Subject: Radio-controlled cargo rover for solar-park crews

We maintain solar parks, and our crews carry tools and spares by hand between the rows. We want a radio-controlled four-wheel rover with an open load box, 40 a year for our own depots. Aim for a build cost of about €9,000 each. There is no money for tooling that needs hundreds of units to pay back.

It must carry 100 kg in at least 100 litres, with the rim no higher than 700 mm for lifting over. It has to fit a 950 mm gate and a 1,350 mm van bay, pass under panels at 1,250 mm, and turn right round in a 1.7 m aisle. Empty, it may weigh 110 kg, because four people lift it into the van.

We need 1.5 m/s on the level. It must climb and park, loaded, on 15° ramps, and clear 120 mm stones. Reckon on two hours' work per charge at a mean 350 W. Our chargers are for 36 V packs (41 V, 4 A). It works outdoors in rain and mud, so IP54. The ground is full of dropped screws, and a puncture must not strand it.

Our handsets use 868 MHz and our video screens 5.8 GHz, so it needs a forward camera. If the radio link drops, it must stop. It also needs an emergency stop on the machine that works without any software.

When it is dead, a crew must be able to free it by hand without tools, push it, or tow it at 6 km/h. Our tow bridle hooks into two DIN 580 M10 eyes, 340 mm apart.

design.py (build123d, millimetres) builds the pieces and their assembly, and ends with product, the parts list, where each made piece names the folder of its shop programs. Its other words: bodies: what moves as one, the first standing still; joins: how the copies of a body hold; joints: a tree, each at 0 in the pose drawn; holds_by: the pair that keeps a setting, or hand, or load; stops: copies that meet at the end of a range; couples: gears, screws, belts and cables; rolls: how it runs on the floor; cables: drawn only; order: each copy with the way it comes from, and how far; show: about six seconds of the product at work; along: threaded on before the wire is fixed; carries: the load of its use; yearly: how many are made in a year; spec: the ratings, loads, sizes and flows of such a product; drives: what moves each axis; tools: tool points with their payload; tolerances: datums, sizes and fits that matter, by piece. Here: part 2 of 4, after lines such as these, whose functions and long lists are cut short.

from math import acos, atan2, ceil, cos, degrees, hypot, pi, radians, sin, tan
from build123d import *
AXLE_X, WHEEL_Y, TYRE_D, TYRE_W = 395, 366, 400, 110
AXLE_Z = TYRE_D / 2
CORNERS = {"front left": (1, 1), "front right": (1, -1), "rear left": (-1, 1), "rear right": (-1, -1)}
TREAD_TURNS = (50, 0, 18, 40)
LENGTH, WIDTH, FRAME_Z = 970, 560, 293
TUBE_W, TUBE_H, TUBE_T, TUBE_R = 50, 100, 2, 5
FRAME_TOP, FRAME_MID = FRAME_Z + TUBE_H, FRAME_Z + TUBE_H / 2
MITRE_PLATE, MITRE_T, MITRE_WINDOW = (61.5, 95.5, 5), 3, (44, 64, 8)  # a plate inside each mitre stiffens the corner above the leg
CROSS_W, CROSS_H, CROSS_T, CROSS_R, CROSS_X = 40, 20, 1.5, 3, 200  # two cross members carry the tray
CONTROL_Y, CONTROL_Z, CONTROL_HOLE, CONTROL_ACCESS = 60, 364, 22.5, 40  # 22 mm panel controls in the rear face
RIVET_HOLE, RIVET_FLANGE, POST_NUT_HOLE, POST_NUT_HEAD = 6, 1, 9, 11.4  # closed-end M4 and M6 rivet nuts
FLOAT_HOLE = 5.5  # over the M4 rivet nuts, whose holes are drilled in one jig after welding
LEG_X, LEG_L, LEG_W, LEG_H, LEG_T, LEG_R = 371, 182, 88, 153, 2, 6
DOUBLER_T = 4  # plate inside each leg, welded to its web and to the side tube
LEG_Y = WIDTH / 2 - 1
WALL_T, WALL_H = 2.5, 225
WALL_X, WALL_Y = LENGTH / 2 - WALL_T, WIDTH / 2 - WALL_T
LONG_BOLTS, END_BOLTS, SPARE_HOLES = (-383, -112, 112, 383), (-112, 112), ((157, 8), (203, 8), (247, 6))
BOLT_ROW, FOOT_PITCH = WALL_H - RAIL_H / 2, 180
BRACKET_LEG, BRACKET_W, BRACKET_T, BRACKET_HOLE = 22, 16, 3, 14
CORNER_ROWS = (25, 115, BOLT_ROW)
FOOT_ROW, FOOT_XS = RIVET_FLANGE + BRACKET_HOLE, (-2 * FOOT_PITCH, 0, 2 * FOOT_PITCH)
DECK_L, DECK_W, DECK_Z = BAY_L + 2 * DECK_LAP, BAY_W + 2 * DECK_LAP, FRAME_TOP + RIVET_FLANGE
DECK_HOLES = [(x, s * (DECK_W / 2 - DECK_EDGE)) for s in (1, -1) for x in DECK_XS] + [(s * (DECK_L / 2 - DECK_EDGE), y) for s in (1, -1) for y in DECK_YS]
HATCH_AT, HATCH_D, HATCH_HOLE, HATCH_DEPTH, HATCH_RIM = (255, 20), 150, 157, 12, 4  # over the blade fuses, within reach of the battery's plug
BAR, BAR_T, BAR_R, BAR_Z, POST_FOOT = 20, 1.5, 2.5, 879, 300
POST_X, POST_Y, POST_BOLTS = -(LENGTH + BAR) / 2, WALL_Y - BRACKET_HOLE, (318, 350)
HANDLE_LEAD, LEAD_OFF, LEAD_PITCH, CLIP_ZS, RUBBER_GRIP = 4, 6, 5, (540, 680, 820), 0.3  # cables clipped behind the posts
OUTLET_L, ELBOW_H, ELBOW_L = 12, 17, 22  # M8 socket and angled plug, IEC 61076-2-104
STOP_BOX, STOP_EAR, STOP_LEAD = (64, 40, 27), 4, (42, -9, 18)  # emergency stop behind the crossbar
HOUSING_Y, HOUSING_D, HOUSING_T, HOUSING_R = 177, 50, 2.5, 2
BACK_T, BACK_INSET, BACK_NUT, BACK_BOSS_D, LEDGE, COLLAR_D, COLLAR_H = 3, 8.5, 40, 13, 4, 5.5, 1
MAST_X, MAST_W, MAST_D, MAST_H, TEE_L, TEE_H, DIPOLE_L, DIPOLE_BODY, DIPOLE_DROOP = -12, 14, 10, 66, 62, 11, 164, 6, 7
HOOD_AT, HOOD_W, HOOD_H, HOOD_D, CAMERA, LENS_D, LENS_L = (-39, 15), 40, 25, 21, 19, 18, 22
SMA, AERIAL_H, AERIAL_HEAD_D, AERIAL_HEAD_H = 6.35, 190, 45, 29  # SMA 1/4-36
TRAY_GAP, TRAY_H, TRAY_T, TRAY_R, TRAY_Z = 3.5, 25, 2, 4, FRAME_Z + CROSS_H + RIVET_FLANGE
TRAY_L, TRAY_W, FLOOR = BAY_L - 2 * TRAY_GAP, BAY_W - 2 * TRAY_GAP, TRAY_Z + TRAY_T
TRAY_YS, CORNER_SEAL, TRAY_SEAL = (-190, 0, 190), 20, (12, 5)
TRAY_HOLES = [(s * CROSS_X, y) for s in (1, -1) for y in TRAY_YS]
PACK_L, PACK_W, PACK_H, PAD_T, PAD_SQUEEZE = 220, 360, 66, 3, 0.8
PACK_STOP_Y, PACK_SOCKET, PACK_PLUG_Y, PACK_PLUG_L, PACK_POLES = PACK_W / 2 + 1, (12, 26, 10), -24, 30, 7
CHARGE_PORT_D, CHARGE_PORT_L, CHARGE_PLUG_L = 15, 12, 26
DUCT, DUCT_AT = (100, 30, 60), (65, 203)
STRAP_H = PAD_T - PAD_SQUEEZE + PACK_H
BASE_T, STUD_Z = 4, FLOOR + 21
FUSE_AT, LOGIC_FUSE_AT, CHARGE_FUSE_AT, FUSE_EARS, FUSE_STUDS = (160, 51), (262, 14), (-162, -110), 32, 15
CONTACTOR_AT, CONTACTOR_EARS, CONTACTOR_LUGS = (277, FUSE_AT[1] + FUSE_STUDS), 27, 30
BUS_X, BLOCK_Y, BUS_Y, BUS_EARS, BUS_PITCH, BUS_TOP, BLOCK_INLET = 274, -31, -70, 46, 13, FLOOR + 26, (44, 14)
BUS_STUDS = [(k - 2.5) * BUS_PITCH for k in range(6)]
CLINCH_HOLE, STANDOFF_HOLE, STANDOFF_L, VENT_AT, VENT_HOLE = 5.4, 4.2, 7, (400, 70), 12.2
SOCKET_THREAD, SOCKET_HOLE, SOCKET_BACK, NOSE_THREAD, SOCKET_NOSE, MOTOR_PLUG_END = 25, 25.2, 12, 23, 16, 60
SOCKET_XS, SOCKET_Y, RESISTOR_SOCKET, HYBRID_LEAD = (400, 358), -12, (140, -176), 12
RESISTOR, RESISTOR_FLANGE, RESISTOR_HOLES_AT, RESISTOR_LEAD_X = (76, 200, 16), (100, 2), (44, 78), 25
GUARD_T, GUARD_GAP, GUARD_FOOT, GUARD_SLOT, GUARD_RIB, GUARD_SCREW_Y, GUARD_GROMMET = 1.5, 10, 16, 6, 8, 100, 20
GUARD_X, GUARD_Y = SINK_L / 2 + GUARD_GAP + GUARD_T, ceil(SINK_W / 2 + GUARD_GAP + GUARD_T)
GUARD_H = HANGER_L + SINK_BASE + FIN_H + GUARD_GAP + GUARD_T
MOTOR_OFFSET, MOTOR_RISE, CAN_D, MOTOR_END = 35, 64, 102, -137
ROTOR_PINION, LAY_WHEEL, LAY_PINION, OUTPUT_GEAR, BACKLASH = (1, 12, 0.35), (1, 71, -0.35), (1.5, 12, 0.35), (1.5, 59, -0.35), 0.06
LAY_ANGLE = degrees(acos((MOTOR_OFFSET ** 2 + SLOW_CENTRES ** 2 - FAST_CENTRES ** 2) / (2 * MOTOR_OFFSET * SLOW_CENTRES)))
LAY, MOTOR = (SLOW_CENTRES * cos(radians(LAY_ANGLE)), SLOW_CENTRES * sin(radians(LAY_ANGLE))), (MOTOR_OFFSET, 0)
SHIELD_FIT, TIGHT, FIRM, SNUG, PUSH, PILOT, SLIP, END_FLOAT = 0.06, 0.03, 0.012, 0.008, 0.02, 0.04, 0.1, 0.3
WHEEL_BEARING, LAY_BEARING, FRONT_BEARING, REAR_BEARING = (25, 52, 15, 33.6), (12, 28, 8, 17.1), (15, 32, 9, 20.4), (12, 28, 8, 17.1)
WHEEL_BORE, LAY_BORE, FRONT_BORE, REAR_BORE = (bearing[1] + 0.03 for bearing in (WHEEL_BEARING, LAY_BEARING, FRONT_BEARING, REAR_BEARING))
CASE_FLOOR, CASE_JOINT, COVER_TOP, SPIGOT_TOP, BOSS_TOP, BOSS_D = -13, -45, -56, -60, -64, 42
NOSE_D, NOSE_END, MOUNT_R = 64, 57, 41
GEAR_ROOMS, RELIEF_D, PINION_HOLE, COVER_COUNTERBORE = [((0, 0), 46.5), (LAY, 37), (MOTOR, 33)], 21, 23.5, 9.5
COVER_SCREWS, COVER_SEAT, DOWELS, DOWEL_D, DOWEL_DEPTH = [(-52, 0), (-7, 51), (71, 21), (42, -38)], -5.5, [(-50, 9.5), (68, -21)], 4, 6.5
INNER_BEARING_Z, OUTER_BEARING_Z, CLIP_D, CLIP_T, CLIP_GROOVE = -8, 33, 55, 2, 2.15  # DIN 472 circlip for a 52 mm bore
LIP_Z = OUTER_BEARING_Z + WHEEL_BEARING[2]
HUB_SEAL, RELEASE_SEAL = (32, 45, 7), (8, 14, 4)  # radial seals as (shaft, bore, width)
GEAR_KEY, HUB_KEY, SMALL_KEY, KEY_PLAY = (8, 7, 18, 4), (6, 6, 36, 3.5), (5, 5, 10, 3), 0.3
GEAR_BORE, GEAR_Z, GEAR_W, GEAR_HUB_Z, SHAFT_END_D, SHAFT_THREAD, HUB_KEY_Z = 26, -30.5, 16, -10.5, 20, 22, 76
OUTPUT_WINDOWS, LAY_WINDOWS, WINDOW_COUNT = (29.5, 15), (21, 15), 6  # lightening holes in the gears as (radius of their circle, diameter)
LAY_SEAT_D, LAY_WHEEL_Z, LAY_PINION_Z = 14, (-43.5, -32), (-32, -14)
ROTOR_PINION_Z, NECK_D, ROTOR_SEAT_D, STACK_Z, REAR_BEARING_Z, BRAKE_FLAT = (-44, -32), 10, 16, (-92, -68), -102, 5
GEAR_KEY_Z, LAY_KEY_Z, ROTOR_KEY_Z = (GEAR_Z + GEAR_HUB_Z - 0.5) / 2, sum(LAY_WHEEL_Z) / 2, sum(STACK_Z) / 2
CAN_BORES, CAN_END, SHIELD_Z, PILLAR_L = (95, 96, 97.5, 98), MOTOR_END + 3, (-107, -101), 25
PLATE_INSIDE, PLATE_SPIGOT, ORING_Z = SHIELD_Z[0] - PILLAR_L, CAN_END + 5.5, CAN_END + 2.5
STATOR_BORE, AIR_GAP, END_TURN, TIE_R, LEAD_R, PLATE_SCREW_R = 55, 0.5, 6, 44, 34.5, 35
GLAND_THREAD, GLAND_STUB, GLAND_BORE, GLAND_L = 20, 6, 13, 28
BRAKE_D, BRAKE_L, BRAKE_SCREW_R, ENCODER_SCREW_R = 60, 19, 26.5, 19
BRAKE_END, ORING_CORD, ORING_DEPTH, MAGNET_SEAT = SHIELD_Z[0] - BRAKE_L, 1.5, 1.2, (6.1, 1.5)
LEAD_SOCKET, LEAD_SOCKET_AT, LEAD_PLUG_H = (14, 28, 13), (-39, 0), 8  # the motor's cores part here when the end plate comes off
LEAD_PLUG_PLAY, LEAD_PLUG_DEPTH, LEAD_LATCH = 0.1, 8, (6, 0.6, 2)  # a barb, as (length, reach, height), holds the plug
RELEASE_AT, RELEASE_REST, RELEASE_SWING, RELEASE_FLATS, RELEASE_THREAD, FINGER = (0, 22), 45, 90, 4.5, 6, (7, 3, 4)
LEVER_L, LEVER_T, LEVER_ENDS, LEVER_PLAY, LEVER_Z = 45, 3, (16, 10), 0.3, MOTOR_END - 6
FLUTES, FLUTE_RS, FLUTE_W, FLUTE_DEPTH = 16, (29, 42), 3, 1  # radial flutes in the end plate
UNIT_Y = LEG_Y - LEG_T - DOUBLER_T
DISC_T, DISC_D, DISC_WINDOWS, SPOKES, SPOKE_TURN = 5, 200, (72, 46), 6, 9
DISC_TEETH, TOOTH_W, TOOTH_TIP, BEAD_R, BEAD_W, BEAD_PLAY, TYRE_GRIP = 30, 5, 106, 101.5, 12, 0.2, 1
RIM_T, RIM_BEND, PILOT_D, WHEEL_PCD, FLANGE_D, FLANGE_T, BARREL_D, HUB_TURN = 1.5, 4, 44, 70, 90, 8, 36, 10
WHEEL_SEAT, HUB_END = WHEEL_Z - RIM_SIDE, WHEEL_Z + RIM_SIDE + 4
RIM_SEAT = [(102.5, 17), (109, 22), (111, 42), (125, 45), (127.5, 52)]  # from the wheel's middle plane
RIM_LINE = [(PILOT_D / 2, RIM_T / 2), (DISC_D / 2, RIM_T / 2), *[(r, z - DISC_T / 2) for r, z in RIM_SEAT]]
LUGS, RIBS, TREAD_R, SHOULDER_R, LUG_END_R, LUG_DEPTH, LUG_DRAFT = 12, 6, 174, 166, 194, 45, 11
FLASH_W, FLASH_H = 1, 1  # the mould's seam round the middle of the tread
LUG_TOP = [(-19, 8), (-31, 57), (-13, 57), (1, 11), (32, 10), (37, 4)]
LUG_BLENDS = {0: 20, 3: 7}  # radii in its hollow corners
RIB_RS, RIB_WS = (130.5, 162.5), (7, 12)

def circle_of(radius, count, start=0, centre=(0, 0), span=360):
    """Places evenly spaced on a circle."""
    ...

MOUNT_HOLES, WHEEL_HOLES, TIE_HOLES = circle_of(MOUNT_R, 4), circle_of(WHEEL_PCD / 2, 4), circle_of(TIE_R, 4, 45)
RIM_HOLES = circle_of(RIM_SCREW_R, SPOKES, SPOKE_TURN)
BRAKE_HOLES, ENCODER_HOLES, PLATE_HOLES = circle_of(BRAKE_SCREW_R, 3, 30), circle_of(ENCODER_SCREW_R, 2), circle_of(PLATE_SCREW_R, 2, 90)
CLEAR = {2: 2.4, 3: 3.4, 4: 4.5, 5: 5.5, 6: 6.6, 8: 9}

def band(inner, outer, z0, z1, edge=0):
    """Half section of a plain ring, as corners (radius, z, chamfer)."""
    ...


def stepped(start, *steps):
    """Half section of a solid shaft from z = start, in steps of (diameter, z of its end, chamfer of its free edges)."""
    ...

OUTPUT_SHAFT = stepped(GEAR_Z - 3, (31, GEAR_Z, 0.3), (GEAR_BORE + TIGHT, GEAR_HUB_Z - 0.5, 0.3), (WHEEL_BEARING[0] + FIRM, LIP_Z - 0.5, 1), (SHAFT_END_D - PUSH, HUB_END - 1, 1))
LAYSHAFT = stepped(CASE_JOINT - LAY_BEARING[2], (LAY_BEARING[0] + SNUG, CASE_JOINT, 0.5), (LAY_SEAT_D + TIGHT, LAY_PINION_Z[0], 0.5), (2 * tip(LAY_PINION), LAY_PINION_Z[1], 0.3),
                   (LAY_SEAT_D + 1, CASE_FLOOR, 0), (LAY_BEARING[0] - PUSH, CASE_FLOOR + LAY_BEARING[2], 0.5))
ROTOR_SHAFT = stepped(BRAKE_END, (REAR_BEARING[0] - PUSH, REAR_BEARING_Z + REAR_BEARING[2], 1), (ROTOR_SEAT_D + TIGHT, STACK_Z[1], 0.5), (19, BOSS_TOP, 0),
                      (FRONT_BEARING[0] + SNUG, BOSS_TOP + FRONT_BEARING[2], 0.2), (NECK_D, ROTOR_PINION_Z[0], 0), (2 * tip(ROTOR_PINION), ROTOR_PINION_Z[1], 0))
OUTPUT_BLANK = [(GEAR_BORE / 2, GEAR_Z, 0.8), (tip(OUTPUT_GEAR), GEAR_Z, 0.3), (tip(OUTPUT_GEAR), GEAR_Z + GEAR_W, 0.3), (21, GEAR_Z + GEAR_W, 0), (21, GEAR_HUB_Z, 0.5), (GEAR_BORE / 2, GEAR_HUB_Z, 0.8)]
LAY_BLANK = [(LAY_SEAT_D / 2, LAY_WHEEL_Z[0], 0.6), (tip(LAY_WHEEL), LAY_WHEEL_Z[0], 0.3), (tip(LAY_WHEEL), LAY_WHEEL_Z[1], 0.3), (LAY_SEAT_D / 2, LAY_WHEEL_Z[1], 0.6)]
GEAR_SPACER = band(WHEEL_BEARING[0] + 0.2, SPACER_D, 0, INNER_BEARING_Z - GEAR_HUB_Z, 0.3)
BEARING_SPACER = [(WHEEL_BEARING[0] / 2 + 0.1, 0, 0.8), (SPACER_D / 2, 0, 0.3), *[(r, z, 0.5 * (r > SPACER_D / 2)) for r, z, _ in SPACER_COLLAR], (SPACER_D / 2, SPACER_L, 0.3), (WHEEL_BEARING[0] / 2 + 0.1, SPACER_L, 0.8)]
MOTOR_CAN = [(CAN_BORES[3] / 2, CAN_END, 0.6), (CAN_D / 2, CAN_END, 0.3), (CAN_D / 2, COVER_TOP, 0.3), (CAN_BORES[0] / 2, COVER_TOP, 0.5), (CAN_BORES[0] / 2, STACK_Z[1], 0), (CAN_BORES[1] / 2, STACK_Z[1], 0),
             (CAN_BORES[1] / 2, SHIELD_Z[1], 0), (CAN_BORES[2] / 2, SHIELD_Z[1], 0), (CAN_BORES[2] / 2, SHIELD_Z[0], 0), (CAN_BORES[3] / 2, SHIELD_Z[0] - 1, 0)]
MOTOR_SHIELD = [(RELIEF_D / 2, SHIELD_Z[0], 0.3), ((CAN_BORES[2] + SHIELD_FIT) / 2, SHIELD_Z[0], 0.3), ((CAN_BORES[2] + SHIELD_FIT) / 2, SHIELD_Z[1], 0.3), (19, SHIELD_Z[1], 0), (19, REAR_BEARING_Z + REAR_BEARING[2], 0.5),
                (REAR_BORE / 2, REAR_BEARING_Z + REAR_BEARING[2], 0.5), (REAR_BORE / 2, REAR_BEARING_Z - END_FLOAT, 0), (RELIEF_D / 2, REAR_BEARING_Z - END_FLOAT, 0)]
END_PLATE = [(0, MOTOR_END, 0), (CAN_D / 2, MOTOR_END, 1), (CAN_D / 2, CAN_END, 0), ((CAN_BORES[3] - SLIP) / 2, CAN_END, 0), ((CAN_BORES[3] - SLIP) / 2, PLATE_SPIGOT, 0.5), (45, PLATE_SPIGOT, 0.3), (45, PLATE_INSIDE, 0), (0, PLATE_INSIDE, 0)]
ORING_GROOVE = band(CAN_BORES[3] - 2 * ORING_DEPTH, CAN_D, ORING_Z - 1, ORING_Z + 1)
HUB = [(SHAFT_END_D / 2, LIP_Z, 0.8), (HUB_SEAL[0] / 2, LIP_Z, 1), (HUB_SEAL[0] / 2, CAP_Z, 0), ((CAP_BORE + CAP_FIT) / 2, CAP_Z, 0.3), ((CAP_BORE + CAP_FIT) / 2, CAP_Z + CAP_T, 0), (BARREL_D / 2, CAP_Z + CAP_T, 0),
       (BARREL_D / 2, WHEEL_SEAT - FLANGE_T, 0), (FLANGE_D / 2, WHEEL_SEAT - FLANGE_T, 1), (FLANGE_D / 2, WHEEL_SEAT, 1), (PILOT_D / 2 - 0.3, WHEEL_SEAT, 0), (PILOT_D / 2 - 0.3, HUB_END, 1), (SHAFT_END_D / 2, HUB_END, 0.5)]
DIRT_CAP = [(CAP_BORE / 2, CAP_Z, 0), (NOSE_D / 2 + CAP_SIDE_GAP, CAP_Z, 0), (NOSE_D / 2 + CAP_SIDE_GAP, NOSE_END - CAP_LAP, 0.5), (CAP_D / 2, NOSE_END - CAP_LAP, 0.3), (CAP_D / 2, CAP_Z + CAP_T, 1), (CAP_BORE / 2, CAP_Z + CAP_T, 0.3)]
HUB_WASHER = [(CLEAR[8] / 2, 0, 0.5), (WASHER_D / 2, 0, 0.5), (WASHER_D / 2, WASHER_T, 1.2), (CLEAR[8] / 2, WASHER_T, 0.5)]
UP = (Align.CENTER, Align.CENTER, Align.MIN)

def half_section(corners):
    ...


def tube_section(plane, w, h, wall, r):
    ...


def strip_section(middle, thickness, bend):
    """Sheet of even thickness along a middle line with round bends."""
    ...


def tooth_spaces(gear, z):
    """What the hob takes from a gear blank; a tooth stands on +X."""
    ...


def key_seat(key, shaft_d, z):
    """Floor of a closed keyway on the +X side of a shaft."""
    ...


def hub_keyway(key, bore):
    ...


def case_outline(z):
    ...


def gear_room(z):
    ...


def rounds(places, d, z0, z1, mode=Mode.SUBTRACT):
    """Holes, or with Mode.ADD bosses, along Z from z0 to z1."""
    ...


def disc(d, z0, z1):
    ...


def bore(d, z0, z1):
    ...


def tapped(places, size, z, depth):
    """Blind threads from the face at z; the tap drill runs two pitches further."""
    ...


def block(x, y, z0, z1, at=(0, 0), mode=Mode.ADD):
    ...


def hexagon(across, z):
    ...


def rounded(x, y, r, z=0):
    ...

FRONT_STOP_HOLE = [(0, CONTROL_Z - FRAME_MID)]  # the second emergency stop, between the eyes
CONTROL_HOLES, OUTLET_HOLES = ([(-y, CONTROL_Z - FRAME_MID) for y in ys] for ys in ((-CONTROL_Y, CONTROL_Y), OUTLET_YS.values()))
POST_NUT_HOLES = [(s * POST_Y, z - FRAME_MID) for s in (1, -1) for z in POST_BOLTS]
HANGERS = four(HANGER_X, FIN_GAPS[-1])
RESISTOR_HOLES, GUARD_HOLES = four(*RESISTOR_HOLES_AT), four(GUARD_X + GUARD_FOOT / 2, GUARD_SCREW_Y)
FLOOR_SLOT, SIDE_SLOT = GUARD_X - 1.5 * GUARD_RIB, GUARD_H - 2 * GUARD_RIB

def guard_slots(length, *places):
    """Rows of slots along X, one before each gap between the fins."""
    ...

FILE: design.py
def make_resistor_guard():
    """A hat that hangs from its feet; air passes its slots, and no finger does."""
    side, half = GUARD_X - GUARD_T / 2, GUARD_T / 2
    line = [(GUARD_X + GUARD_FOOT, -half), (side, -half), (side, half - GUARD_H)]
    with BuildPart() as guard:
        extrude(strip_section(line + [(-x, z) for x, z in line[::-1]], GUARD_T, 3 * half), GUARD_Y, both=True)
        extrude(guard_slots(FLOOR_SLOT, *[s * (FLOOR_SLOT + GUARD_RIB) / 2 for s in (1, -1)]), -GUARD_H, mode=Mode.SUBTRACT)
        extrude(Rot(0, 90, 0) * guard_slots(SIDE_SLOT, GUARD_H / 2), GUARD_X, both=True, mode=Mode.SUBTRACT)
        rounds(GUARD_HOLES, FLOAT_HOLE, -GUARD_T, 0)
    return guard.part


# Gearmotor

def make_gear_case():
    with BuildPart() as case:
        extrude(case_outline(0), CASE_JOINT)
        revolve(half_section([(0, 0), (NOSE_D / 2, 0), (NOSE_D / 2, NOSE_END, 1), (0, NOSE_END)]), Axis.Z)
        extrude(gear_room(CASE_JOINT), CASE_FLOOR - CASE_JOINT, mode=Mode.SUBTRACT)
        bore(WHEEL_BORE, CASE_FLOOR, LIP_Z)
        bore(HUB_SEAL[1], LIP_Z, NOSE_END)
        bore(CLIP_D, INNER_BEARING_Z - CLIP_GROOVE, INNER_BEARING_Z)
        rounds([LAY], LAY_BORE, CASE_FLOOR, CASE_FLOOR + LAY_BEARING[2])
        rounds([LAY], RELIEF_D, CASE_FLOOR, CASE_FLOOR + LAY_BEARING[2] + 1)
        for centre, d, z, way in (((0, 0), WHEEL_BORE, CASE_FLOOR, 0), (LAY, LAY_BORE, CASE_FLOOR, 0), ((0, 0), HUB_SEAL[1], NOSE_END, 180)):
            with Locations(Pos(*centre, z) * Rot(way, 0, 0)):
                Cone(d / 2 + 0.5, d / 2, 0.5, align=UP, mode=Mode.SUBTRACT)
        rounds(MOUNT_HOLES, 8, CASE_FLOOR, 0)
        rounds(COVER_SCREWS, CLEAR[5], CASE_JOINT, 0)
        rounds(COVER_SCREWS, COVER_COUNTERBORE, COVER_SEAT, 0)
        rounds(DOWELS, DOWEL_D, CASE_JOINT, CASE_JOINT + DOWEL_DEPTH)
    return case.part


LAY_POCKET, FRONT_SHOULDER = CASE_JOINT - LAY_BEARING[2] - END_FLOAT, BOSS_TOP + FRONT_BEARING[2]
COVER_TIES = [(x + MOTOR_OFFSET, y) for x, y in TIE_HOLES]


def make_gear_cover():
    with BuildPart() as cover:
        extrude(case_outline(CASE_JOINT), COVER_TOP - CASE_JOINT)
        spigot = (CAN_BORES[0] - PILOT) / 2
        revolve(Pos(MOTOR) * half_section([(0, BOSS_TOP), (BOSS_D / 2, BOSS_TOP), (BOSS_D / 2, SPIGOT_TOP), (spigot, SPIGOT_TOP, 0.4), (spigot, COVER_TOP), (0, COVER_TOP)]), Axis((*MOTOR, 0), (0, 0, 1)))
        rounds([MOTOR], FRONT_BORE, BOSS_TOP, FRONT_SHOULDER)
        rounds([MOTOR], PINION_HOLE, BOSS_TOP, CASE_JOINT)
        rounds([LAY], LAY_BORE, LAY_POCKET, CASE_JOINT)
        rounds([LAY], RELIEF_D, LAY_POCKET - 1, CASE_JOINT)
        for centre, d, z, way in ((MOTOR, FRONT_BORE, BOSS_TOP, 0), (LAY, LAY_BORE, CASE_JOINT, 180)):
            with Locations(Pos(*centre, z) * Rot(way, 0, 0)):
                Cone(d / 2 + 0.5, d / 2, 0.5, align=UP, mode=Mode.SUBTRACT)
        rounds(COVER_SCREWS, 5, SPIGOT_TOP, CASE_JOINT)
        rounds(COVER_TIES, 4, SPIGOT_TOP, CASE_JOINT)
        rounds(DOWELS, DOWEL_D + PUSH, CASE_JOINT - DOWEL_DEPTH, CASE_JOINT)
    return cover.part


def make_output_shaft():
    with BuildPart() as shaft:
        revolve(half_section(OUTPUT_SHAFT), Axis.Z)
        extrude(key_seat(GEAR_KEY, GEAR_BORE, GEAR_KEY_Z), GEAR_KEY[1], mode=Mode.SUBTRACT)
        extrude(key_seat(HUB_KEY, SHAFT_END_D, HUB_KEY_Z), HUB_KEY[1], mode=Mode.SUBTRACT)
        tapped([(0, 0)], 8, HUB_END - 1, -SHAFT_THREAD)
    return shaft.part


def windows(pattern):
    """Places of a gear's lightening holes, to either side of its keyway."""
    return circle_of(pattern[0], WINDOW_COUNT, 180 / WINDOW_COUNT)


def make_output_gear():
    with BuildPart() as gear:
        revolve(half_section(OUTPUT_BLANK), Axis.Z)
        extrude(tooth_spaces(OUTPUT_GEAR, GEAR_Z), GEAR_W, (0, 0, 1), mode=Mode.SUBTRACT)
        extrude(hub_keyway(GEAR_KEY, GEAR_BORE), GEAR_Z, mode=Mode.SUBTRACT)
        rounds(windows(OUTPUT_WINDOWS), OUTPUT_WINDOWS[1], GEAR_Z, GEAR_HUB_Z)
    return gear.part


def make_layshaft():
    with BuildPart() as shaft:
        revolve(half_section(LAYSHAFT), Axis.Z)
        extrude(tooth_spaces(LAY_PINION, LAY_PINION_Z[0]), LAY_PINION_Z[1] - LAY_PINION_Z[0], (0, 0, 1), mode=Mode.SUBTRACT)
        extrude(key_seat(SMALL_KEY, LAY_SEAT_D, LAY_KEY_Z), SMALL_KEY[1], mode=Mode.SUBTRACT)
    return shaft.part


def make_lay_wheel():
    with BuildPart() as gear:
        revolve(half_section(LAY_BLANK), Axis.Z)
        extrude(tooth_spaces(LAY_WHEEL, LAY_WHEEL_Z[0]), LAY_WHEEL_Z[1] - LAY_WHEEL_Z[0], (0, 0, 1), mode=Mode.SUBTRACT)
        extrude(hub_keyway(SMALL_KEY, LAY_SEAT_D), LAY_WHEEL_Z[0], mode=Mode.SUBTRACT)
        rounds(windows(LAY_WINDOWS), LAY_WINDOWS[1], *LAY_WHEEL_Z)
    return gear.part


FLAT_END = SHIELD_Z[0] - 1.5


def make_rotor_shaft():
    with BuildPart() as shaft:
        revolve(half_section(ROTOR_SHAFT), Axis.Z)
        extrude(tooth_spaces(ROTOR_PINION, ROTOR_PINION_Z[0]), ROTOR_PINION_Z[1] - ROTOR_PINION_Z[0], (0, 0, 1), mode=Mode.SUBTRACT)
        extrude(key_seat(SMALL_KEY, ROTOR_SEAT_D, ROTOR_KEY_Z), SMALL_KEY[1], mode=Mode.SUBTRACT)
        block(2, REAR_BEARING[0], BRAKE_END, FLAT_END, (BRAKE_FLAT + 1, 0), Mode.SUBTRACT)
        bore(MAGNET_SEAT[0], BRAKE_END, BRAKE_END + MAGNET_SEAT[1])
    return shaft.part


def turned(corners):
    with BuildPart() as piece:
        revolve(half_section(corners), Axis.Z)
    return piece.part


def make_gear_spacer():
    return turned(GEAR_SPACER)


def make_bearing_spacer():
    return turned(BEARING_SPACER)


def make_motor_can():
    return turned(MOTOR_CAN)


SHIELD_LEAD, SHIELD_LEAD_HOLE = circle_of(38.5, 1, 120)[0], 14


def make_motor_shield():
    with BuildPart() as shield:
        revolve(half_section(MOTOR_SHIELD), Axis.Z)
        rounds(TIE_HOLES, CLEAR[4], *SHIELD_Z)
        rounds(BRAKE_HOLES, 3, *SHIELD_Z)
        rounds(PLATE_HOLES, 4, *SHIELD_Z)
        rounds([SHIELD_LEAD], SHIELD_LEAD_HOLE, *SHIELD_Z)
    return shield.part


PLATE_SEAT, BONDED_SEAL_T, RELEASE_HOLE = (8, 2), 1, RELEASE_SEAL[0] + 0.5
FLUTE_ANGLES = [(k + 0.5) * 360 / FLUTES for k in range(FLUTES) if k not in (0, FLUTES // 4 - 1, FLUTES // 4, FLUTES - 1)]  # none beside the gland and the release


def make_end_plate():
    with BuildPart() as plate:
        revolve(half_section(END_PLATE), Axis.Z)
        revolve(half_section(ORING_GROOVE), Axis.Z, mode=Mode.SUBTRACT)
        rounds(PLATE_HOLES, CLEAR[4], MOTOR_END, PLATE_INSIDE)
        rounds(PLATE_HOLES, PLATE_SEAT[0], MOTOR_END, MOTOR_END + PLATE_SEAT[1])
        rounds([(LEAD_R, 0)], GLAND_THREAD, MOTOR_END, PLATE_INSIDE)  # M20 x 1.5 for the gland
        rounds([RELEASE_AT], RELEASE_HOLE, MOTOR_END, PLATE_INSIDE)
        rounds([RELEASE_AT], RELEASE_SEAL[1], MOTOR_END, MOTOR_END + RELEASE_SEAL[2])
        with BuildSketch(Plane.XY.offset(MOTOR_END)):
            with Locations(*[Rot(0, 0, angle) * Pos(sum(FLUTE_RS) / 2, 0) for angle in FLUTE_ANGLES]):
                SlotCenterToCenter(FLUTE_RS[1] - FLUTE_RS[0], FLUTE_W)
        extrude(amount=FLUTE_DEPTH, mode=Mode.SUBTRACT)
    return plate.part


def two_flats(d, across):
    with BuildSketch() as section:
        Circle(d / 2)
        Rectangle(d, across, mode=Mode.INTERSECT)
    return section.sketch


def make_release_lever():
    with BuildPart() as lever:
        with BuildSketch():
            boss, end = (d / 2 for d in LEVER_ENDS)
            slope = degrees(acos((boss - end) / LEVER_L))
            (near_a, far_a), (near_b, far_b) = ([circle_of(r, 1, s * slope, (x, 0))[0] for r, x in ((boss, 0), (end, LEVER_L))] for s in (1, -1))
            with BuildLine():
                ThreePointArc(near_a, (-boss, 0), near_b)
                Line(near_b, far_b)
                ThreePointArc(far_b, (LEVER_L + end, 0), far_a)
                Line(far_a, near_a)
            make_face()
            add(two_flats(RELEASE_THREAD + LEVER_PLAY, RELEASE_FLATS + LEVER_PLAY), mode=Mode.SUBTRACT)
        extrude(amount=LEVER_T)
    return lever.part


def make_stator():
    """Twelve wound teeth, four notches for the tie screws, and three Hall sensors."""
    low, high = STACK_Z
    with BuildPart() as stator:
        revolve(half_section(band(78, CAN_BORES[1] - SLIP, low, high)), Axis.Z)
        with PolarLocations(0, 12):
            block(13, 6, low, high, (STATOR_BORE / 2 + 6.5, 0))
            block(1.5, 12, low, high, (STATOR_BORE / 2 + 0.75, 0))
            with Locations(Plane.YZ.offset(STATOR_BORE / 2 + 6.5) * Pos(0, ROTOR_KEY_Z)):
                block(14, high - low + END_TURN, -4.5, 4.5)
                block(9, high - low + 2 * END_TURN, -4.5, 4.5)
        with PolarLocations(TIE_R + 2, 4, 45):
            block(9, 5, low, high, mode=Mode.SUBTRACT)
        with PolarLocations(STATOR_BORE / 2 + 0.9, 3, -45, 180):
            block(1.5, 4, low - 3, low + 1)
    return stator.part


def make_rotor():
    """A keyed steel hub with ten magnets."""
    with BuildPart() as rotor:
        revolve(half_section(band(ROTOR_SEAT_D, STATOR_BORE - 2 * AIR_GAP, *STACK_Z)), Axis.Z)
        with PolarLocations(STATOR_BORE / 2, 10):
            block(7, 2, *STACK_Z, mode=Mode.SUBTRACT)
        extrude(hub_keyway(SMALL_KEY, ROTOR_SEAT_D), STACK_Z[0], mode=Mode.SUBTRACT)
    return rotor.part


RELEASE_FOOT, FINGER_Z0 = BRAKE_END + 10, BRAKE_END + 2


def make_brake():
    """A pocket leaves the finger of the release shaft its quarter turn."""
    reach, wide, high = FINGER
    with BuildPart() as brake:
        revolve(half_section(band(22, BRAKE_D, BRAKE_END, SHIELD_Z[0], 0.5)), Axis.Z)
        bore(48, SHIELD_Z[0] - 7.2, SHIELD_Z[0] - 2.8)
        rounds(BRAKE_HOLES, CLEAR[3], BRAKE_END, SHIELD_Z[0])
        rounds(ENCODER_HOLES, 3, BRAKE_END, BRAKE_END + 6)
        rounds([RELEASE_AT], RELEASE_SEAL[0] + SLIP, BRAKE_END, RELEASE_FOOT + SLIP)
        with BuildSketch(Plane.XY.offset(FINGER_Z0 - SLIP) * Pos(RELEASE_AT) * Rot(0, 0, RELEASE_REST + 180)):
            Circle(reach + 0.5)
            with Locations((-wide / 2, -wide / 2)):
                Rectangle(2 * reach, 2 * reach, align=Align.MIN, mode=Mode.INTERSECT)
        extrude(amount=high + 2 * SLIP, mode=Mode.SUBTRACT)
    return brake.part


def make_brake_disc():
    """Its hub slides on the shaft's flat."""
    with BuildPart() as lining:
        disc(20, FLAT_END - 12, FLAT_END)
        disc(46, SHIELD_Z[0] - 7, SHIELD_Z[0] - 3)
        with BuildSketch():
            Circle(REAR_BEARING[0] / 2)
            split(bisect_by=Plane.YZ.offset(BRAKE_FLAT + PUSH), keep=Keep.BOTTOM)
        extrude(amount=BRAKE_END, mode=Mode.SUBTRACT)
    return lining.part


RELEASE_END = LEVER_Z - LEVER_T - 9


def make_release_shaft():
    """The brake's own; its cam and detent are not drawn"""
    reach, wide, high = FINGER
    with BuildPart() as shaft:
        revolve(half_section(stepped(LEVER_Z, (RELEASE_SEAL[0], RELEASE_FOOT, 0.3))), Axis.Z)
        extrude(Pos(0, 0, LEVER_Z) * two_flats(RELEASE_THREAD, RELEASE_FLATS), RELEASE_END - LEVER_Z)
        block(reach, wide, FINGER_Z0, FINGER_Z0 + high, (-reach / 2, 0))
    return shaft.part


def make_lead_socket():
    """Takes the crimped cores of stator, brake and encoder; a window in its wall takes the plug's barb."""
    (wide, long, high), (barb_l, _, barb_h) = LEAD_SOCKET, LEAD_LATCH
    with BuildPart() as socket:
        block(wide, long, -high, 0)
        block(wide - 3, long - 3, -high, LEAD_PLUG_DEPTH - high, mode=Mode.SUBTRACT)
        block(1.5, 3, -high, LEAD_PLUG_DEPTH - high, ((wide - 4.5) / 2, long / 4))
        block(1.5, barb_l + 1, 3 - high, 3.5 + barb_h - high, ((1.5 - wide) / 2, 0), Mode.SUBTRACT)
    return socket.part


def make_lead_plug():
    (wide, long, high), (barb_l, reach, barb_h), play = LEAD_SOCKET, LEAD_LATCH, LEAD_PLUG_PLAY
    side, catch = (3 - wide) / 2 + play, 3 + play - high
    with BuildPart() as plug:
        block(-2 * side, long - 3 - 2 * play, -high - LEAD_PLUG_H, LEAD_PLUG_DEPTH - high)
        block(1.5 + 2 * play, 3 + 2 * play, -high, LEAD_PLUG_DEPTH - high, ((wide - 4.5) / 2, long / 4), Mode.SUBTRACT)
        extrude(half_section([(side, catch), (side, catch + barb_h), (side - reach, catch)]), barb_l / 2, both=True)
    return plug.part


def make_pillar(length, stud):
    with BuildPart() as pillar:
        extrude(hexagon(7, 0), length)
        disc(4, -stud, 0)
        bore(4, length - 9, length)
    return pillar.part


def make_encoder():
    with BuildPart() as encoder:
        disc(28, BRAKE_END - 5, BRAKE_END)
        with BuildSketch(Plane.XY.offset(BRAKE_END)):
            SlotCenterToCenter(2 * ENCODER_SCREW_R, 8)
        extrude(amount=-2)
        bore(14, BRAKE_END - 2.5, BRAKE_END)
        rounds(ENCODER_HOLES, CLEAR[3], BRAKE_END - 2, BRAKE_END)
    return encoder.part


# Wheel

def make_hub():
    with BuildPart() as hub:
        revolve(half_section(HUB), Axis.Z)
        extrude(hub_keyway(HUB_KEY, SHAFT_END_D), HUB_END, mode=Mode.SUBTRACT)
        rounds(WHEEL_HOLES, 8, LIP_Z, HUB_END)
    return hub.part


def make_dirt_cap():
    return turned(DIRT_CAP)


def make_hub_washer():
    return turned(HUB_WASHER)


def make_rim_half():
    with BuildPart() as rim:
        revolve(strip_section(RIM_LINE, RIM_T, RIM_BEND), Axis.Z)
        rounds(WHEEL_HOLES, CLEAR[8], 0, RIM_T)
    return rim.part


INNER_RIM_HOLES = [(x, -y) for x, y in RIM_HOLES]


def make_inner_rim_half():
    with BuildPart() as rim:
        add(make_rim_half())
        rounds(INNER_RIM_HOLES, CLEAR[5], 0, RIM_T)
    return rim.part


DISC_CUTS = [([(0, 0)], PILOT_D), (WHEEL_HOLES, CLEAR[8]), (circle_of(DISC_WINDOWS[0], SPOKES, SPOKE_TURN + 180 / SPOKES), DISC_WINDOWS[1])]


def disc_teeth(turn, play=0):
    with BuildSketch() as teeth:
        with PolarLocations(DISC_D / 2, DISC_TEETH, turn):
            RectangleRounded(2 * (TOOTH_TIP + play) - DISC_D, TOOTH_W + 2 * play, 1)
    return teeth.sketch


def disc_blank():
    with BuildPart() as blank:
        with BuildSketch() as outline:
            Circle(DISC_D / 2)
            add(disc_teeth(SPOKE_TURN))
            fillet(outline.edges().filter_by(GeomType.LINE).vertices().filter_by(lambda v: hypot(v.X, v.Y) < BEAD_R), 1)
        extrude(amount=DISC_T)
        for places, d in DISC_CUTS:
            rounds(places, d, 0, DISC_T)
    return blank.part


def make_wheel_disc():
    with BuildPart() as centre:
        add(disc_blank())
        rounds(RIM_HOLES, 5, 0, DISC_T)
    return centre.part


def make_tyre():
    """Airless tiller tyre for a split rim. It is drawn at its free size, TYRE_GRIP into the seats and flanks that squeeze it."""
    # Its hollow core is drawn solid
    side, past = TYRE_W / 2, TYRE_GRIP - RIM_T / 2
    seat = [(r - past, z + past) for r, z in RIM_SEAT[1:]]
    with BuildSketch(Plane.XZ) as carcass:
        with BuildLine():
            Polyline((BEAD_R, 0), (BEAD_R, BEAD_W / 2), (seat[0][0], BEAD_W))
            FilletPolyline((seat[0][0], BEAD_W), *seat, radius=RIM_BEND)
            Line(seat[-1], (132, side - 3))
            ThreePointArc((132, side - 3), (146, side - 18), (SHOULDER_R - 5, side - 1))
            Line((SHOULDER_R - 5, side - 1), (SHOULDER_R, side - 1))
            mirror(about=Plane.XZ)
            ThreePointArc((SHOULDER_R, side - 1), (TREAD_R, 0), (SHOULDER_R, 1 - side))
        make_face()
    with BuildSketch(Plane.XZ) as crown:
        with BuildLine():
            Polyline((LUG_END_R, side), (SHOULDER_R - 2, side), (SHOULDER_R - 2, -side), (LUG_END_R, -side))
            ThreePointArc((LUG_END_R, -side), (TYRE_D / 2, 0), (LUG_END_R, side))
        make_face()
    with BuildPart() as lug:
        with BuildSketch(Plane.YZ.offset(TYRE_D / 2 + 1)):
            Polygon(*LUG_TOP[::-1], *[(u, -w) for u, w in LUG_TOP], align=None)
        extrude(amount=-LUG_DEPTH)
        draft(lug.faces().sort_by(Axis.X)[1:-1], Plane.YZ.offset(TYRE_D / 2), LUG_DRAFT)
        for k, radius in LUG_BLENDS.items():
            fillet([lug.edges().sort_by_distance((TYRE_D / 2 - 5, LUG_TOP[k][0], s * LUG_TOP[k][1]))[0] for s in (1, -1)], radius)
        revolve(crown.sketch, Axis.Z, mode=Mode.INTERSECT)
        for s in (1, -1):
            with BuildSketch(Plane.XY.offset(s * side)):
                with Locations(((SHOULDER_R + LUG_END_R) / 2 - 1, (LUG_TOP[1][0] + LUG_TOP[2][0]) / 2 + 1)):
                    Trapezoid(19, 16, 79, rotation=-90)
            extrude(amount=-s * 7, mode=Mode.SUBTRACT)
    with BuildPart() as tyre:
        revolve(carcass.sketch, Axis.Z)
        revolve(half_section(band(2 * SHOULDER_R, 2 * (TREAD_R + FLASH_H), -FLASH_W / 2, FLASH_W / 2)), Axis.Z)
        with BuildSketch():
            with PolarLocations(0, RIBS):
                Polygon(*[(r, -w / 2) for r, w in zip(RIB_RS, RIB_WS)], *[(r, w / 2) for r, w in zip(RIB_RS, RIB_WS)][::-1], align=None)
        extrude(amount=side - 3.5, both=True)
        extrude(disc_teeth(-SPOKE_TURN, BEAD_PLAY), BEAD_W, both=True, mode=Mode.SUBTRACT)
        with PolarLocations(0, LUGS, 21):
            add(lug.part)
    return tyre.part


# Bought parts
# Gaskets, pads and bushes are drawn at their free size, into what squeezes them

def make_cap_screw(size, length):
    head, key = {2: (3.8, 1.5), 3: (5.5, 2.5), 4: (7, 3), 5: (8.5, 4), 6: (10, 5), 8: (13, 6)}[size]
    with BuildPart() as screw:
        revolve(half_section([(0, -length), (size / 2, -length, size / 10), (size / 2, 0), (head / 2, 0), (head / 2, size, size / 10), (0, size)]), Axis.Z)
        extrude(hexagon(key, size), -0.55 * size, mode=Mode.SUBTRACT)
    return screw.part


def make_pan_screw(size, length):
    head, high = {2.9: (5.5, 2.4), 3: (5.6, 2.4), 4: (8, 3.1)}[size]
    with BuildPart() as screw:
        revolve(half_section([(0, -length), (size / 2, -length, size / 8), (size / 2, 0), (head / 2, 0), (head / 2, high, high / 2), (0, high)]), Axis.Z)
        with PolarLocations(0, 2, angular_range=180):
            block(head / 2, size / 5, high / 2, high, mode=Mode.SUBTRACT)
    return screw.part

def make_button_screw():
    """ISO 7380 M5 x 6."""
    with BuildPart() as screw:
        with BuildSketch(Plane.XZ):
            with BuildLine():
                Polyline((1.9, 2.75), (0, 2.75), (0, -6), (1.9, -6), (2.5, -5.4), (2.5, 0), (4.75, 0), (4.75, 0.4))
                RadiusArc((4.75, 0.4), (1.9, 2.75), -5)
            make_face()
        revolve(axis=Axis.Z)
        extrude(hexagon(3, 2.75), -2, mode=Mode.SUBTRACT)
    return screw.part


def make_hex_bolt(size, length, across, high):
    with BuildPart() as bolt:
        extrude(hexagon(across, 0), high)
        disc(size, -length, 0)
    return bolt.part


def make_nut(size, across, high, collar=0):
    with BuildPart() as nut:
        extrude(hexagon(across, 0), high)
        disc(across * 0.9, 0, high + collar)
        bore(size, 0, high + collar)
    return nut.part


def make_ring(inner, outer, z0, z1):
    return turned(band(inner, outer, z0, z1))


def make_bearing(sizes):
    """Inner and outer ring."""
    inner, outer, wide, shoulder = sizes
    return make_ring(inner, shoulder, 0, wide), turned(band(shoulder + 0.6, outer, 0, wide, 0.3))


def make_key(key):
    with BuildPart() as bar:
        with BuildSketch(Plane.YZ):
            SlotOverall(key[2], key[0], rotation=90)
        extrude(amount=key[1])
    return bar.part


def make_circlip():
    with BuildPart() as clip:
        disc(CLIP_D, -CLIP_T, 0)
        bore(46, -CLIP_T, 0)
        block(CLIP_D / 2, 12, -CLIP_T, 0, (-CLIP_D / 2, 0), Mode.SUBTRACT)
    return clip.part


def make_shaft_seal(sizes, dust_lip=False):
    inner, outer, wide = sizes[0] / 2, sizes[1] / 2, sizes[2]
    wall = (outer - inner) / 4
    outside = [(inner, wide), (inner, wide - 0.5), (inner + wall / 2, wide - wall)] if dust_lip else [(inner + wall / 2, wide)]
    return turned([(inner, 1), (inner + wall, 1), (inner + wall, wide - wall), (outer - wall, wide - wall), (outer - wall, 0), (outer, 0, wall / 3), (outer, wide), *outside, (inner, 2)])


def make_o_ring():
    with BuildPart() as ring:
        Torus((CAN_BORES[3] - 2 * ORING_DEPTH + ORING_CORD) / 2, ORING_CORD / 2)
    return ring.part


def make_rivet_nut():
    with BuildPart() as nut:
        disc(9, 0, RIVET_FLANGE)
        disc(RIVET_HOLE, -15, 0)
        bore(4, -12, RIVET_FLANGE)
    return nut.part


def make_post_nut():
    return turned([(0, -19), (0, -22), (POST_NUT_HOLE / 2, -22), (POST_NUT_HOLE / 2, (POST_NUT_HOLE - POST_NUT_HEAD) / 2), (POST_NUT_HEAD / 2, 0), (3, 0), (3, -19)])


def make_clinch_nut():
    return turned([(2, -0.9), (CLINCH_HOLE / 2, -0.9), (CLINCH_HOLE / 2, 0), (3.95, 0), (3.95, 2), (2, 2)])


def make_gland():
    inner, outer = GLAND_BORE / 2, GLAND_THREAD / 2
    with BuildPart() as gland:
        revolve(half_section([(inner, -GLAND_STUB), (outer, -GLAND_STUB, 0.5), (outer, 7), (12, 7), (12, GLAND_L, 3), (HYBRID_LEAD / 2, GLAND_L), (HYBRID_LEAD / 2, 10), (inner, 10)]), Axis.Z)
        extrude(hexagon(24, 0), 4)
        bore(GLAND_BORE, 0, 4)
    return gland.part


def make_motor_socket():
    with BuildPart() as socket:
        disc(SOCKET_THREAD, -SOCKET_BACK, 0)
        extrude(hexagon(30, 0), 3.5)
        disc(NOSE_THREAD, 0, SOCKET_NOSE)
    return socket.part


def make_motor_plug():
    nose = NOSE_THREAD / 2
    return turned([(0, SOCKET_NOSE), (nose, SOCKET_NOSE), (nose, 4.5), (14, 4.5, 0.5), (14, 24, 0.5), (12.5, 24), (12.5, 48), (9, MOTOR_PLUG_END), (0, MOTOR_PLUG_END)])


def make_vent():
    with BuildPart() as vent:
        disc(12, -10, 0)
        extrude(hexagon(16, 0), 5)
        bore(6, -10, 3)
    return vent.part


def make_eye_bolt():
    """DIN 580 M10."""
    with BuildPart() as eye:
        revolve(half_section([(0, -17), (5, -17, 1), (5, 0), (12.5, 0), (12.5, 3), (7, 9), (0, 9)]), Axis.Z)
        with Locations((0, 0, 23)):
            Torus(17.5, 5, rotation=(90, 0, 0))
    return eye.part


def make_grommet(hole, lead=0, wall=TUBE_T):
    """Snaps into a wall; its skin is closed, or hugs a lead."""
    groove, lip, inner = (hole + RUBBER_GRIP) / 2, hole / 2 + 1.5, hole / 2 - 2.5
    return turned([(inner, -wall - 2), (lip, -wall - 2, 1.4), (lip, -wall), (groove, -wall), (groove, 0), (lip, 0), (lip, 1.5, 1), (lead / 2, 1.5), (lead / 2, 0), (inner, 0)])


def make_tube_cap():
    with BuildPart() as cap:
        extrude(rounded(BAR, BAR, BAR_R), -3)
        extrude(rounded(BAR - 2 * BAR_T, BAR - 2 * BAR_T, BAR_R - BAR_T), 10)
        bore(3, -3, 10)
    return cap.part


def make_outlet():
    """Comes through its panel from behind."""
    with BuildPart() as socket:
        disc(8, 0, OUTLET_L)
        extrude(hexagon(10, 0), -4)
    return socket.part


def make_angled_plug():
    """Its origin meets the socket's tip, and its cable leaves along +X."""
    with BuildPart() as plug:
        revolve(half_section([(0, 0), (4, 0), (4, -5.5), (5, -5.5), (5, 4), (4.5, 4), (4.5, ELBOW_H + 4.5, 2), (0, ELBOW_H + 4.5)]), Axis.Z)
        with Locations(Plane.YZ * Pos(0, ELBOW_H)):
            disc(8, 0, ELBOW_L)
    return plug.part


def make_cable_clip():
    """Holds two cables side by side along Y."""
    room = HANDLE_LEAD + 0.4
    with BuildPart() as clip:
        block(LEAD_PITCH + room + 2.6, 12, 0, LEAD_OFF + room / 2 + 1.3)
        block(LEAD_PITCH + room, 12, LEAD_OFF - room / 2, LEAD_OFF + room / 2, mode=Mode.SUBTRACT)
        block(3, 12, LEAD_OFF, 2 * LEAD_OFF, mode=Mode.SUBTRACT)
    return clip.part


def make_hatch_ring():
    inner, barrel = HATCH_D / 2, HATCH_HOLE / 2 - 0.5
    return turned([(inner, -HATCH_DEPTH), (barrel, -HATCH_DEPTH, 1), (barrel, 0), (inner + 15, 0), (inner + 15, HATCH_RIM, 3), (inner + 7, HATCH_RIM), (inner + 7, 1), (inner, 1)])


def make_hatch_lid():
    """Flush with its ring, with a sunk bar to turn it by."""
    with BuildPart() as lid:
        revolve(half_section([(0, -HATCH_DEPTH), (HATCH_D / 2, -HATCH_DEPTH, 1), (HATCH_D / 2, 1), (HATCH_D / 2 + 6.7, 1), (HATCH_D / 2 + 6.7, HATCH_RIM), (0, HATCH_RIM)]), Axis.Z)
        with BuildSketch(Plane.XY.offset(HATCH_RIM)):
            Circle(45)
            Rectangle(90, 16, mode=Mode.SUBTRACT)
        extrude(amount=-HATCH_DEPTH - 1, mode=Mode.SUBTRACT)
    return lid.part


def make_resistor():
    """Its flat face lies on z = 0, on heat paste."""
    (wide, long, high), (over_flanges, flange) = RESISTOR, RESISTOR_FLANGE
    with BuildPart() as resistor:
        block(wide, long, 0, high)
        fillet(resistor.edges().filter_by(Axis.Y).group_by(Axis.Z)[-1], 2)
        block(over_flanges, long, 0, flange)
        rounds(RESISTOR_HOLES, CLEAR[4], 0, flange)
    return resistor.part


CONTROL_DEPTH = 30


def panel_control(*head):
    """A 22 mm barrel behind a head."""
    return turned([(0, -CONTROL_DEPTH), (11, -CONTROL_DEPTH, 1), (11, 0), *head, (0, head[-1][1])])


def make_stop_button():
    """A mushroom head on a slim box with two ears, and a sleeve for its cable."""
    long, wide, high = STOP_BOX
    with BuildPart() as stop:
        extrude(rounded(long, wide, 4), high)
        extrude(rounded(2 * BACK_NUT + 12, 14, 5), STOP_EAR)
        revolve(half_section([(0, high), (9, high), (9, high + 9), (20, high + 9, 1), (20, high + 20, 5), (0, high + 20)]), Axis.Z)
        with Locations(Plane.YZ * Pos(STOP_LEAD[1:])):
            disc(8, 0, STOP_LEAD[0])
        rounds(circle_of(BACK_NUT, 2), CLEAR[4], 0, STOP_EAR)
    return stop.part


def make_front_stop_button():
    return panel_control((15, 0), (15, 4), (9, 4), (9, 10), (20, 10, 1), (20, 20, 5))


def make_main_switch():
    with BuildPart() as switch:
        add(panel_control((17, 0), (17, 8, 2)))
        extrude(rounded(9, 40, 4, 8), 14)
    return switch.part


def make_charge_socket():
    return panel_control((15, 0), (15, 3), (13, 3), (13, 12, 2))


def make_battery():
    """The power socket faces forward, the port for charger and CAN back."""
    level = STUD_Z - FLOOR - STRAP_H + PACK_H
    with BuildPart() as pack:
        block(PACK_L, PACK_W, 0, PACK_H)
        fillet(pack.edges(), 4)
        with Locations(Plane.YZ.offset(-PACK_L / 2)):
            rounds([(-CONTROL_Y, level)], CHARGE_PORT_D, -CHARGE_PORT_L, 0, Mode.ADD)
        with Locations(Plane.YZ.offset(PACK_L / 2)):
            block(*PACK_SOCKET[1:], 0, PACK_SOCKET[0], (PACK_PLUG_Y, level))
    return pack.part


def make_battery_plug():
    deep, wide, high = PACK_SOCKET
    with BuildPart() as plug:
        extrude(rounded(wide + 4, high + 4, 2, 1), PACK_PLUG_L - 1)
        block(wide, high, 0, deep, mode=Mode.SUBTRACT)
    return plug.part


def make_charge_plug():
    port = CHARGE_PORT_D / 2
    return turned([(0, CHARGE_PORT_L), (port, CHARGE_PORT_L), (port, 1), (port + 2, 1, 0.5), (port + 2, CHARGE_PLUG_L, 2), (0, CHARGE_PLUG_L)])


def make_fuse_holder():
    with BuildPart() as holder:
        extrude(rounded(24, 2 * FUSE_EARS + 12, 5), BASE_T)
        block(24, 2 * FUSE_STUDS + 16, 0, 15)
        block(12, 14, 15, 23)
        rounds(circle_of(FUSE_STUDS, 2, 90), 9, 15, 26, Mode.ADD)
        rounds(circle_of(FUSE_EARS, 2, 90), CLEAR[4], 0, BASE_T)
    return holder.part


def make_blade_fuse():
    """A blade fuse upright in its holder, between two tabs."""
    with BuildPart() as holder:
        extrude(rounded(16, 2 * FUSE_EARS + 12, 5), BASE_T)
        block(16, 2 * FUSE_STUDS + 12, 0, 18)
        block(5, 19, 18, 30)
        for s in (1, -1):
            block(6.3, 0.8, 18, BUS_TOP - FLOOR, (0, s * FUSE_STUDS))
        rounds(circle_of(FUSE_EARS, 2, 90), CLEAR[4], 0, BASE_T)
    return holder.part


def make_contactor():
    with BuildPart() as contactor:
        extrude(rounded(16, 2 * CONTACTOR_EARS + 12, 5), BASE_T)
        extrude(rounded(44, 40, 6), 40)
        block(2 * CONTACTOR_LUGS, 14, STUD_Z - FLOOR - 4, STUD_Z - FLOOR + 4)
        rounds(circle_of(CONTACTOR_EARS, 2, 90), CLEAR[4], 0, BASE_T)
    return contactor.part


def make_bus_bar():
    with BuildPart() as bar:
        extrude(rounded(2 * BUS_EARS + 12, 22, 5), BASE_T)
        block(2 * BUS_STUDS[-1] + 14, 22, 0, 15)
        rounds([(x, 0) for x in BUS_STUDS], 9, 15, BUS_TOP - FLOOR, Mode.ADD)
        rounds(circle_of(BUS_EARS, 2), CLEAR[4], 0, BASE_T)
    return bar.part


def make_fuse_block():
    """One inlet at the end, a mini blade fuse ahead of five outlets, and a cartridge fuse ahead of the chopper's."""
    with BuildPart() as fuses:
        add(make_bus_bar())
        block(2 * BUS_STUDS[-1] + 14, 10, 0, 15, (0, BLOCK_INLET[1]))
        for x in BUS_STUDS[:-1]:
            block(11, 4, 15, 24, (x, 11))
        block(9.5, 13, 15, 29, (BUS_STUDS[-1], 12.5))
        block(5, 10, 0, BUS_TOP - FLOOR, (BLOCK_INLET[0] - 2.5, BLOCK_INLET[1]))
    return fuses.part


def make_wiring_duct():
    """Slotted duct with its cover on."""
    length, wide, high = DUCT
    with BuildPart() as duct:
        extrude(tube_section(Plane.YZ * Pos(0, high / 2), wide, high, 1.2, 1.5), length / 2, both=True)
        with GridLocations(12.5, 0, 7, 1):
            block(4, wide, 12, high - 6, mode=Mode.SUBTRACT)
    return duct.part


def make_tray_seal():
    """Drawn as thick as it is before the frame squeezes it by 30 %."""
    high, thick = TRAY_SEAL
    with BuildPart() as seal:
        block(TRAY_L + 2 * thick, TRAY_W + 2 * thick, 0, high)
        block(TRAY_L, TRAY_W, 0, high, mode=Mode.SUBTRACT)
    return seal.part


def make_corner_seal():
    """Shuts the relief notch and the seam in a corner of the tray."""
    with BuildPart() as seal:
        block(CORNER_SEAL, CORNER_SEAL, 0, CORNER_SEAL)
        fillet(seal.edges().group_by(Axis.Z)[0], TRAY_R)
    return seal.part


def make_slab(x, y, z):
    with BuildPart() as slab:
        extrude(rounded(x, y, 1.5), z)
    return slab.part


def make_dipole():
    with BuildPart() as dipole:
        block(TEE_L, DIPOLE_BODY, 0, DIPOLE_BODY)
        for turn in (0, 180):
            with Locations(Rot(0, 0, turn) * Pos(TEE_L / 2 - 2, 0, DIPOLE_BODY - 2) * Rot(0, 90 + DIPOLE_DROOP, 0)):
                disc(2, 0, (DIPOLE_L - TEE_L) / 2)
                disc(4, (DIPOLE_L - TEE_L) / 2 - 16, (DIPOLE_L - TEE_L) / 2 + 2)
    return dipole.part


def make_camera():
    with BuildPart() as camera:
        extrude(rounded(CAMERA, CAMERA, 1.5), -16)
        revolve(half_section([(0, 0), (7, 0), (7, 10), (LENS_D / 2, 10), (LENS_D / 2, LENS_L, 1), (6, LENS_L), (6, LENS_L - 1), (0, LENS_L - 1)]), Axis.Z)
        for s in (1, -1):
            with Locations(Plane((s * CAMERA / 2, 0, -8), z_dir=(s, 0, 0))):
                bore(2, -4, 0)
    return camera.part


def make_sma_socket():
    with BuildPart() as socket:
        extrude(hexagon(8, -HOUSING_T), -2)
        disc(SMA, -HOUSING_T - 6, 9)
    return socket.part


def make_aerial_plug():
    with BuildPart() as plug:
        extrude(hexagon(8, 4), 9)
        bore(SMA, 4, 9)
    return plug.part


def make_video_aerial():
    neck = AERIAL_H - AERIAL_HEAD_H
    return turned([(0, 13), (3.5, 13), (3.5, 29, 1), (2.3, 29), (2.3, neck), (AERIAL_HEAD_D / 2, neck, 2), (AERIAL_HEAD_D / 2, AERIAL_H, 2), (0, AERIAL_H)])


# Places

def facing(origin, way, x=None):
    return Plane(origin, x_dir=x, z_dir=way).location


def meshed(turn, gear, mate, direction):
    """The angle of a mate whose centre lies in that direction from a gear at that angle."""
    return direction + 180 + (180 - (turn - direction) * gear[1]) / mate[1]


def each(frames, *places):
    return [frame * place for frame in frames for place in places]


def spots(points, z, flipped=False):
    return [Pos(x, y, z) * Rot(180 * flipped, 0, 0) for x, y in points]


LAY_TURN = meshed(HUB_TURN, OUTPUT_GEAR, LAY_PINION, LAY_ANGLE)
ROTOR_TURN = meshed(LAY_TURN, LAY_WHEEL, ROTOR_PINION, degrees(atan2(-LAY[1], MOTOR_OFFSET - LAY[0])))
UNITS = [facing((sx * AXLE_X, sy * UNIT_Y, AXLE_Z), (0, sy, 0), (-sx * cos(radians(MOTOR_RISE)), 0, sin(radians(MOTOR_RISE)))) for sx, sy in CORNERS.values()]
AXLES, LAYS, MOTORS = each(UNITS, Rot(0, 0, HUB_TURN)), each(UNITS, Pos(LAY) * Rot(0, 0, LAY_TURN)), each(UNITS, Pos(MOTOR))
ROTORS, RELEASES = each(MOTORS, Rot(0, 0, ROTOR_TURN)), each(MOTORS, Pos(RELEASE_AT) * Rot(0, 0, RELEASE_REST))
TYRES = [facing((sx * AXLE_X, sy * WHEEL_Y, AXLE_Z), (0, 1, 0), (0, 0, 1)) * Rot(0, 0, turn) for (sx, sy), turn in zip(CORNERS.values(), TREAD_TURNS)]
WHEEL_BEARINGS = each(UNITS, Pos(0, 0, INNER_BEARING_Z), Pos(0, 0, OUTER_BEARING_Z))
LAY_BEARINGS = each(LAYS, Pos(0, 0, CASE_FLOOR), Pos(0, 0, CASE_JOINT - LAY_BEARING[2]))
FRONT_BEARINGS, REAR_BEARINGS = each(MOTORS, Pos(0, 0, BOSS_TOP)), each(MOTORS, Pos(0, 0, REAR_BEARING_Z))

SIDES, ENDS = [Rot(0, 0, 180), Rot(0, 0, 0)], [Rot(0, 0, 90), Rot(0, 0, 270)]  # left and right, front and rear
SIDE_TUBES, END_TUBES = each(SIDES, Pos(0, (TUBE_W - WIDTH) / 2, FRAME_MID)), each(ENDS, Pos(0, (TUBE_W - LENGTH) / 2, FRAME_MID))
MITRE_PLATES = each(SIDE_TUBES, *[facing((s * (LENGTH - TUBE_W) / 2, 0, 0), (-s, -1, 0), (-s, 1, 0)) * Pos(MITRE_T / 2, 0, 0) for s in (1, -1)])
FRONT_FACE, REAR_FACE = each(END_TUBES, Plane.XZ.offset(TUBE_W / 2).location)
LEGS = [facing((sx * LEG_X, sy * LEG_Y, FRAME_Z), (0, -sy, 0), (sy, 0, 0)) for sx, sy in CORNERS.values()]
DOUBLERS = [leg * Pos(0, 0, LEG_T + DOUBLER_T * (sx != sy)) * Rot(0, 180 * (sx != sy), 0) for leg, (sx, sy) in zip(LEGS, CORNERS.values())]
LONG_WALLS, END_WALLS = each(SIDES, Pos(0, -WALL_Y, FRAME_TOP) * Rot(90, 0, 0)), each(ENDS, Pos(0, -WALL_X, FRAME_TOP) * Rot(90, 0, 0))
RAIL_SIDES = [Pos(0, BOLT_ROW, WALL_T), Pos(0, BOLT_ROW, 0) * Rot(180, 0, 0)]
RAIL_BOLTS = each(LONG_WALLS, *spots([(x, BOLT_ROW) for x in LONG_BOLTS], 0)) + each(END_WALLS, *spots([(x, BOLT_ROW) for x in END_BOLTS], 0))
FOOT_BRACKETS = each(SIDES, *[Pos(x, -WALL_Y, DECK_Z) * Rot(0, 0, 90) for x in FOOT_XS])
CORNER_BRACKETS = [facing((sx * WALL_X, sy * WALL_Y, FRAME_TOP + row), (-sx, 0, 0), (0, -sy, 0)) for sx, sy in CORNERS.values() for row in CORNER_ROWS[::2]]
BRACKET_FOOT, BRACKET_BACK = Pos(BRACKET_HOLE, 0, 0), facing((0, 0, BRACKET_HOLE), (1, 0, 0))
WALL_SCREWS, POST_SCREWS = each(FOOT_BRACKETS + CORNER_BRACKETS, BRACKET_BACK) + each(CORNER_BRACKETS[:4], BRACKET_FOOT), each(CORNER_BRACKETS[4:], BRACKET_FOOT)
RIVET_NUTS = spots(DECK_HOLES, FRAME_TOP) + each(FOOT_BRACKETS, BRACKET_FOOT * Pos(0, 0, -RIVET_FLANGE)) + spots(TRAY_HOLES, FRAME_Z + CROSS_H)
UNDER_CROSS = [Pos(CROSS_X, 0, 0)]
RESISTOR_NUTS = each(UNDER_CROSS, *spots(HANGERS, FRAME_Z, True))
POST_NUTS, CONTROLS = each([REAR_FACE], *spots(POST_NUT_HOLES, 0)), each([REAR_FACE], *spots(CONTROL_HOLES, 0))
FRONT_STOP = FRONT_FACE * spots(FRONT_STOP_HOLE, 0)[0]
HANDLE = Pos(POST_X, 0, BAR_Z) * Rot(0, 0, -90)
VIDEO, RECEIVER = (facing((POST_X + BAR / 2, s * HOUSING_Y, BAR_Z), (1, 0, 0), (0, 1, 0)) for s in (1, -1))
STOP = facing((POST_X - BAR / 2, HOUSING_Y, BAR_Z), (-1, 0, 0), (0, 1, 0))
VIDEO_FOOT, RADIO_FOOT, STOP_FOOT = each([REAR_FACE], *[p * Rot(0, 0, 90) for p in spots(OUTLET_HOLES, -TUBE_T)])
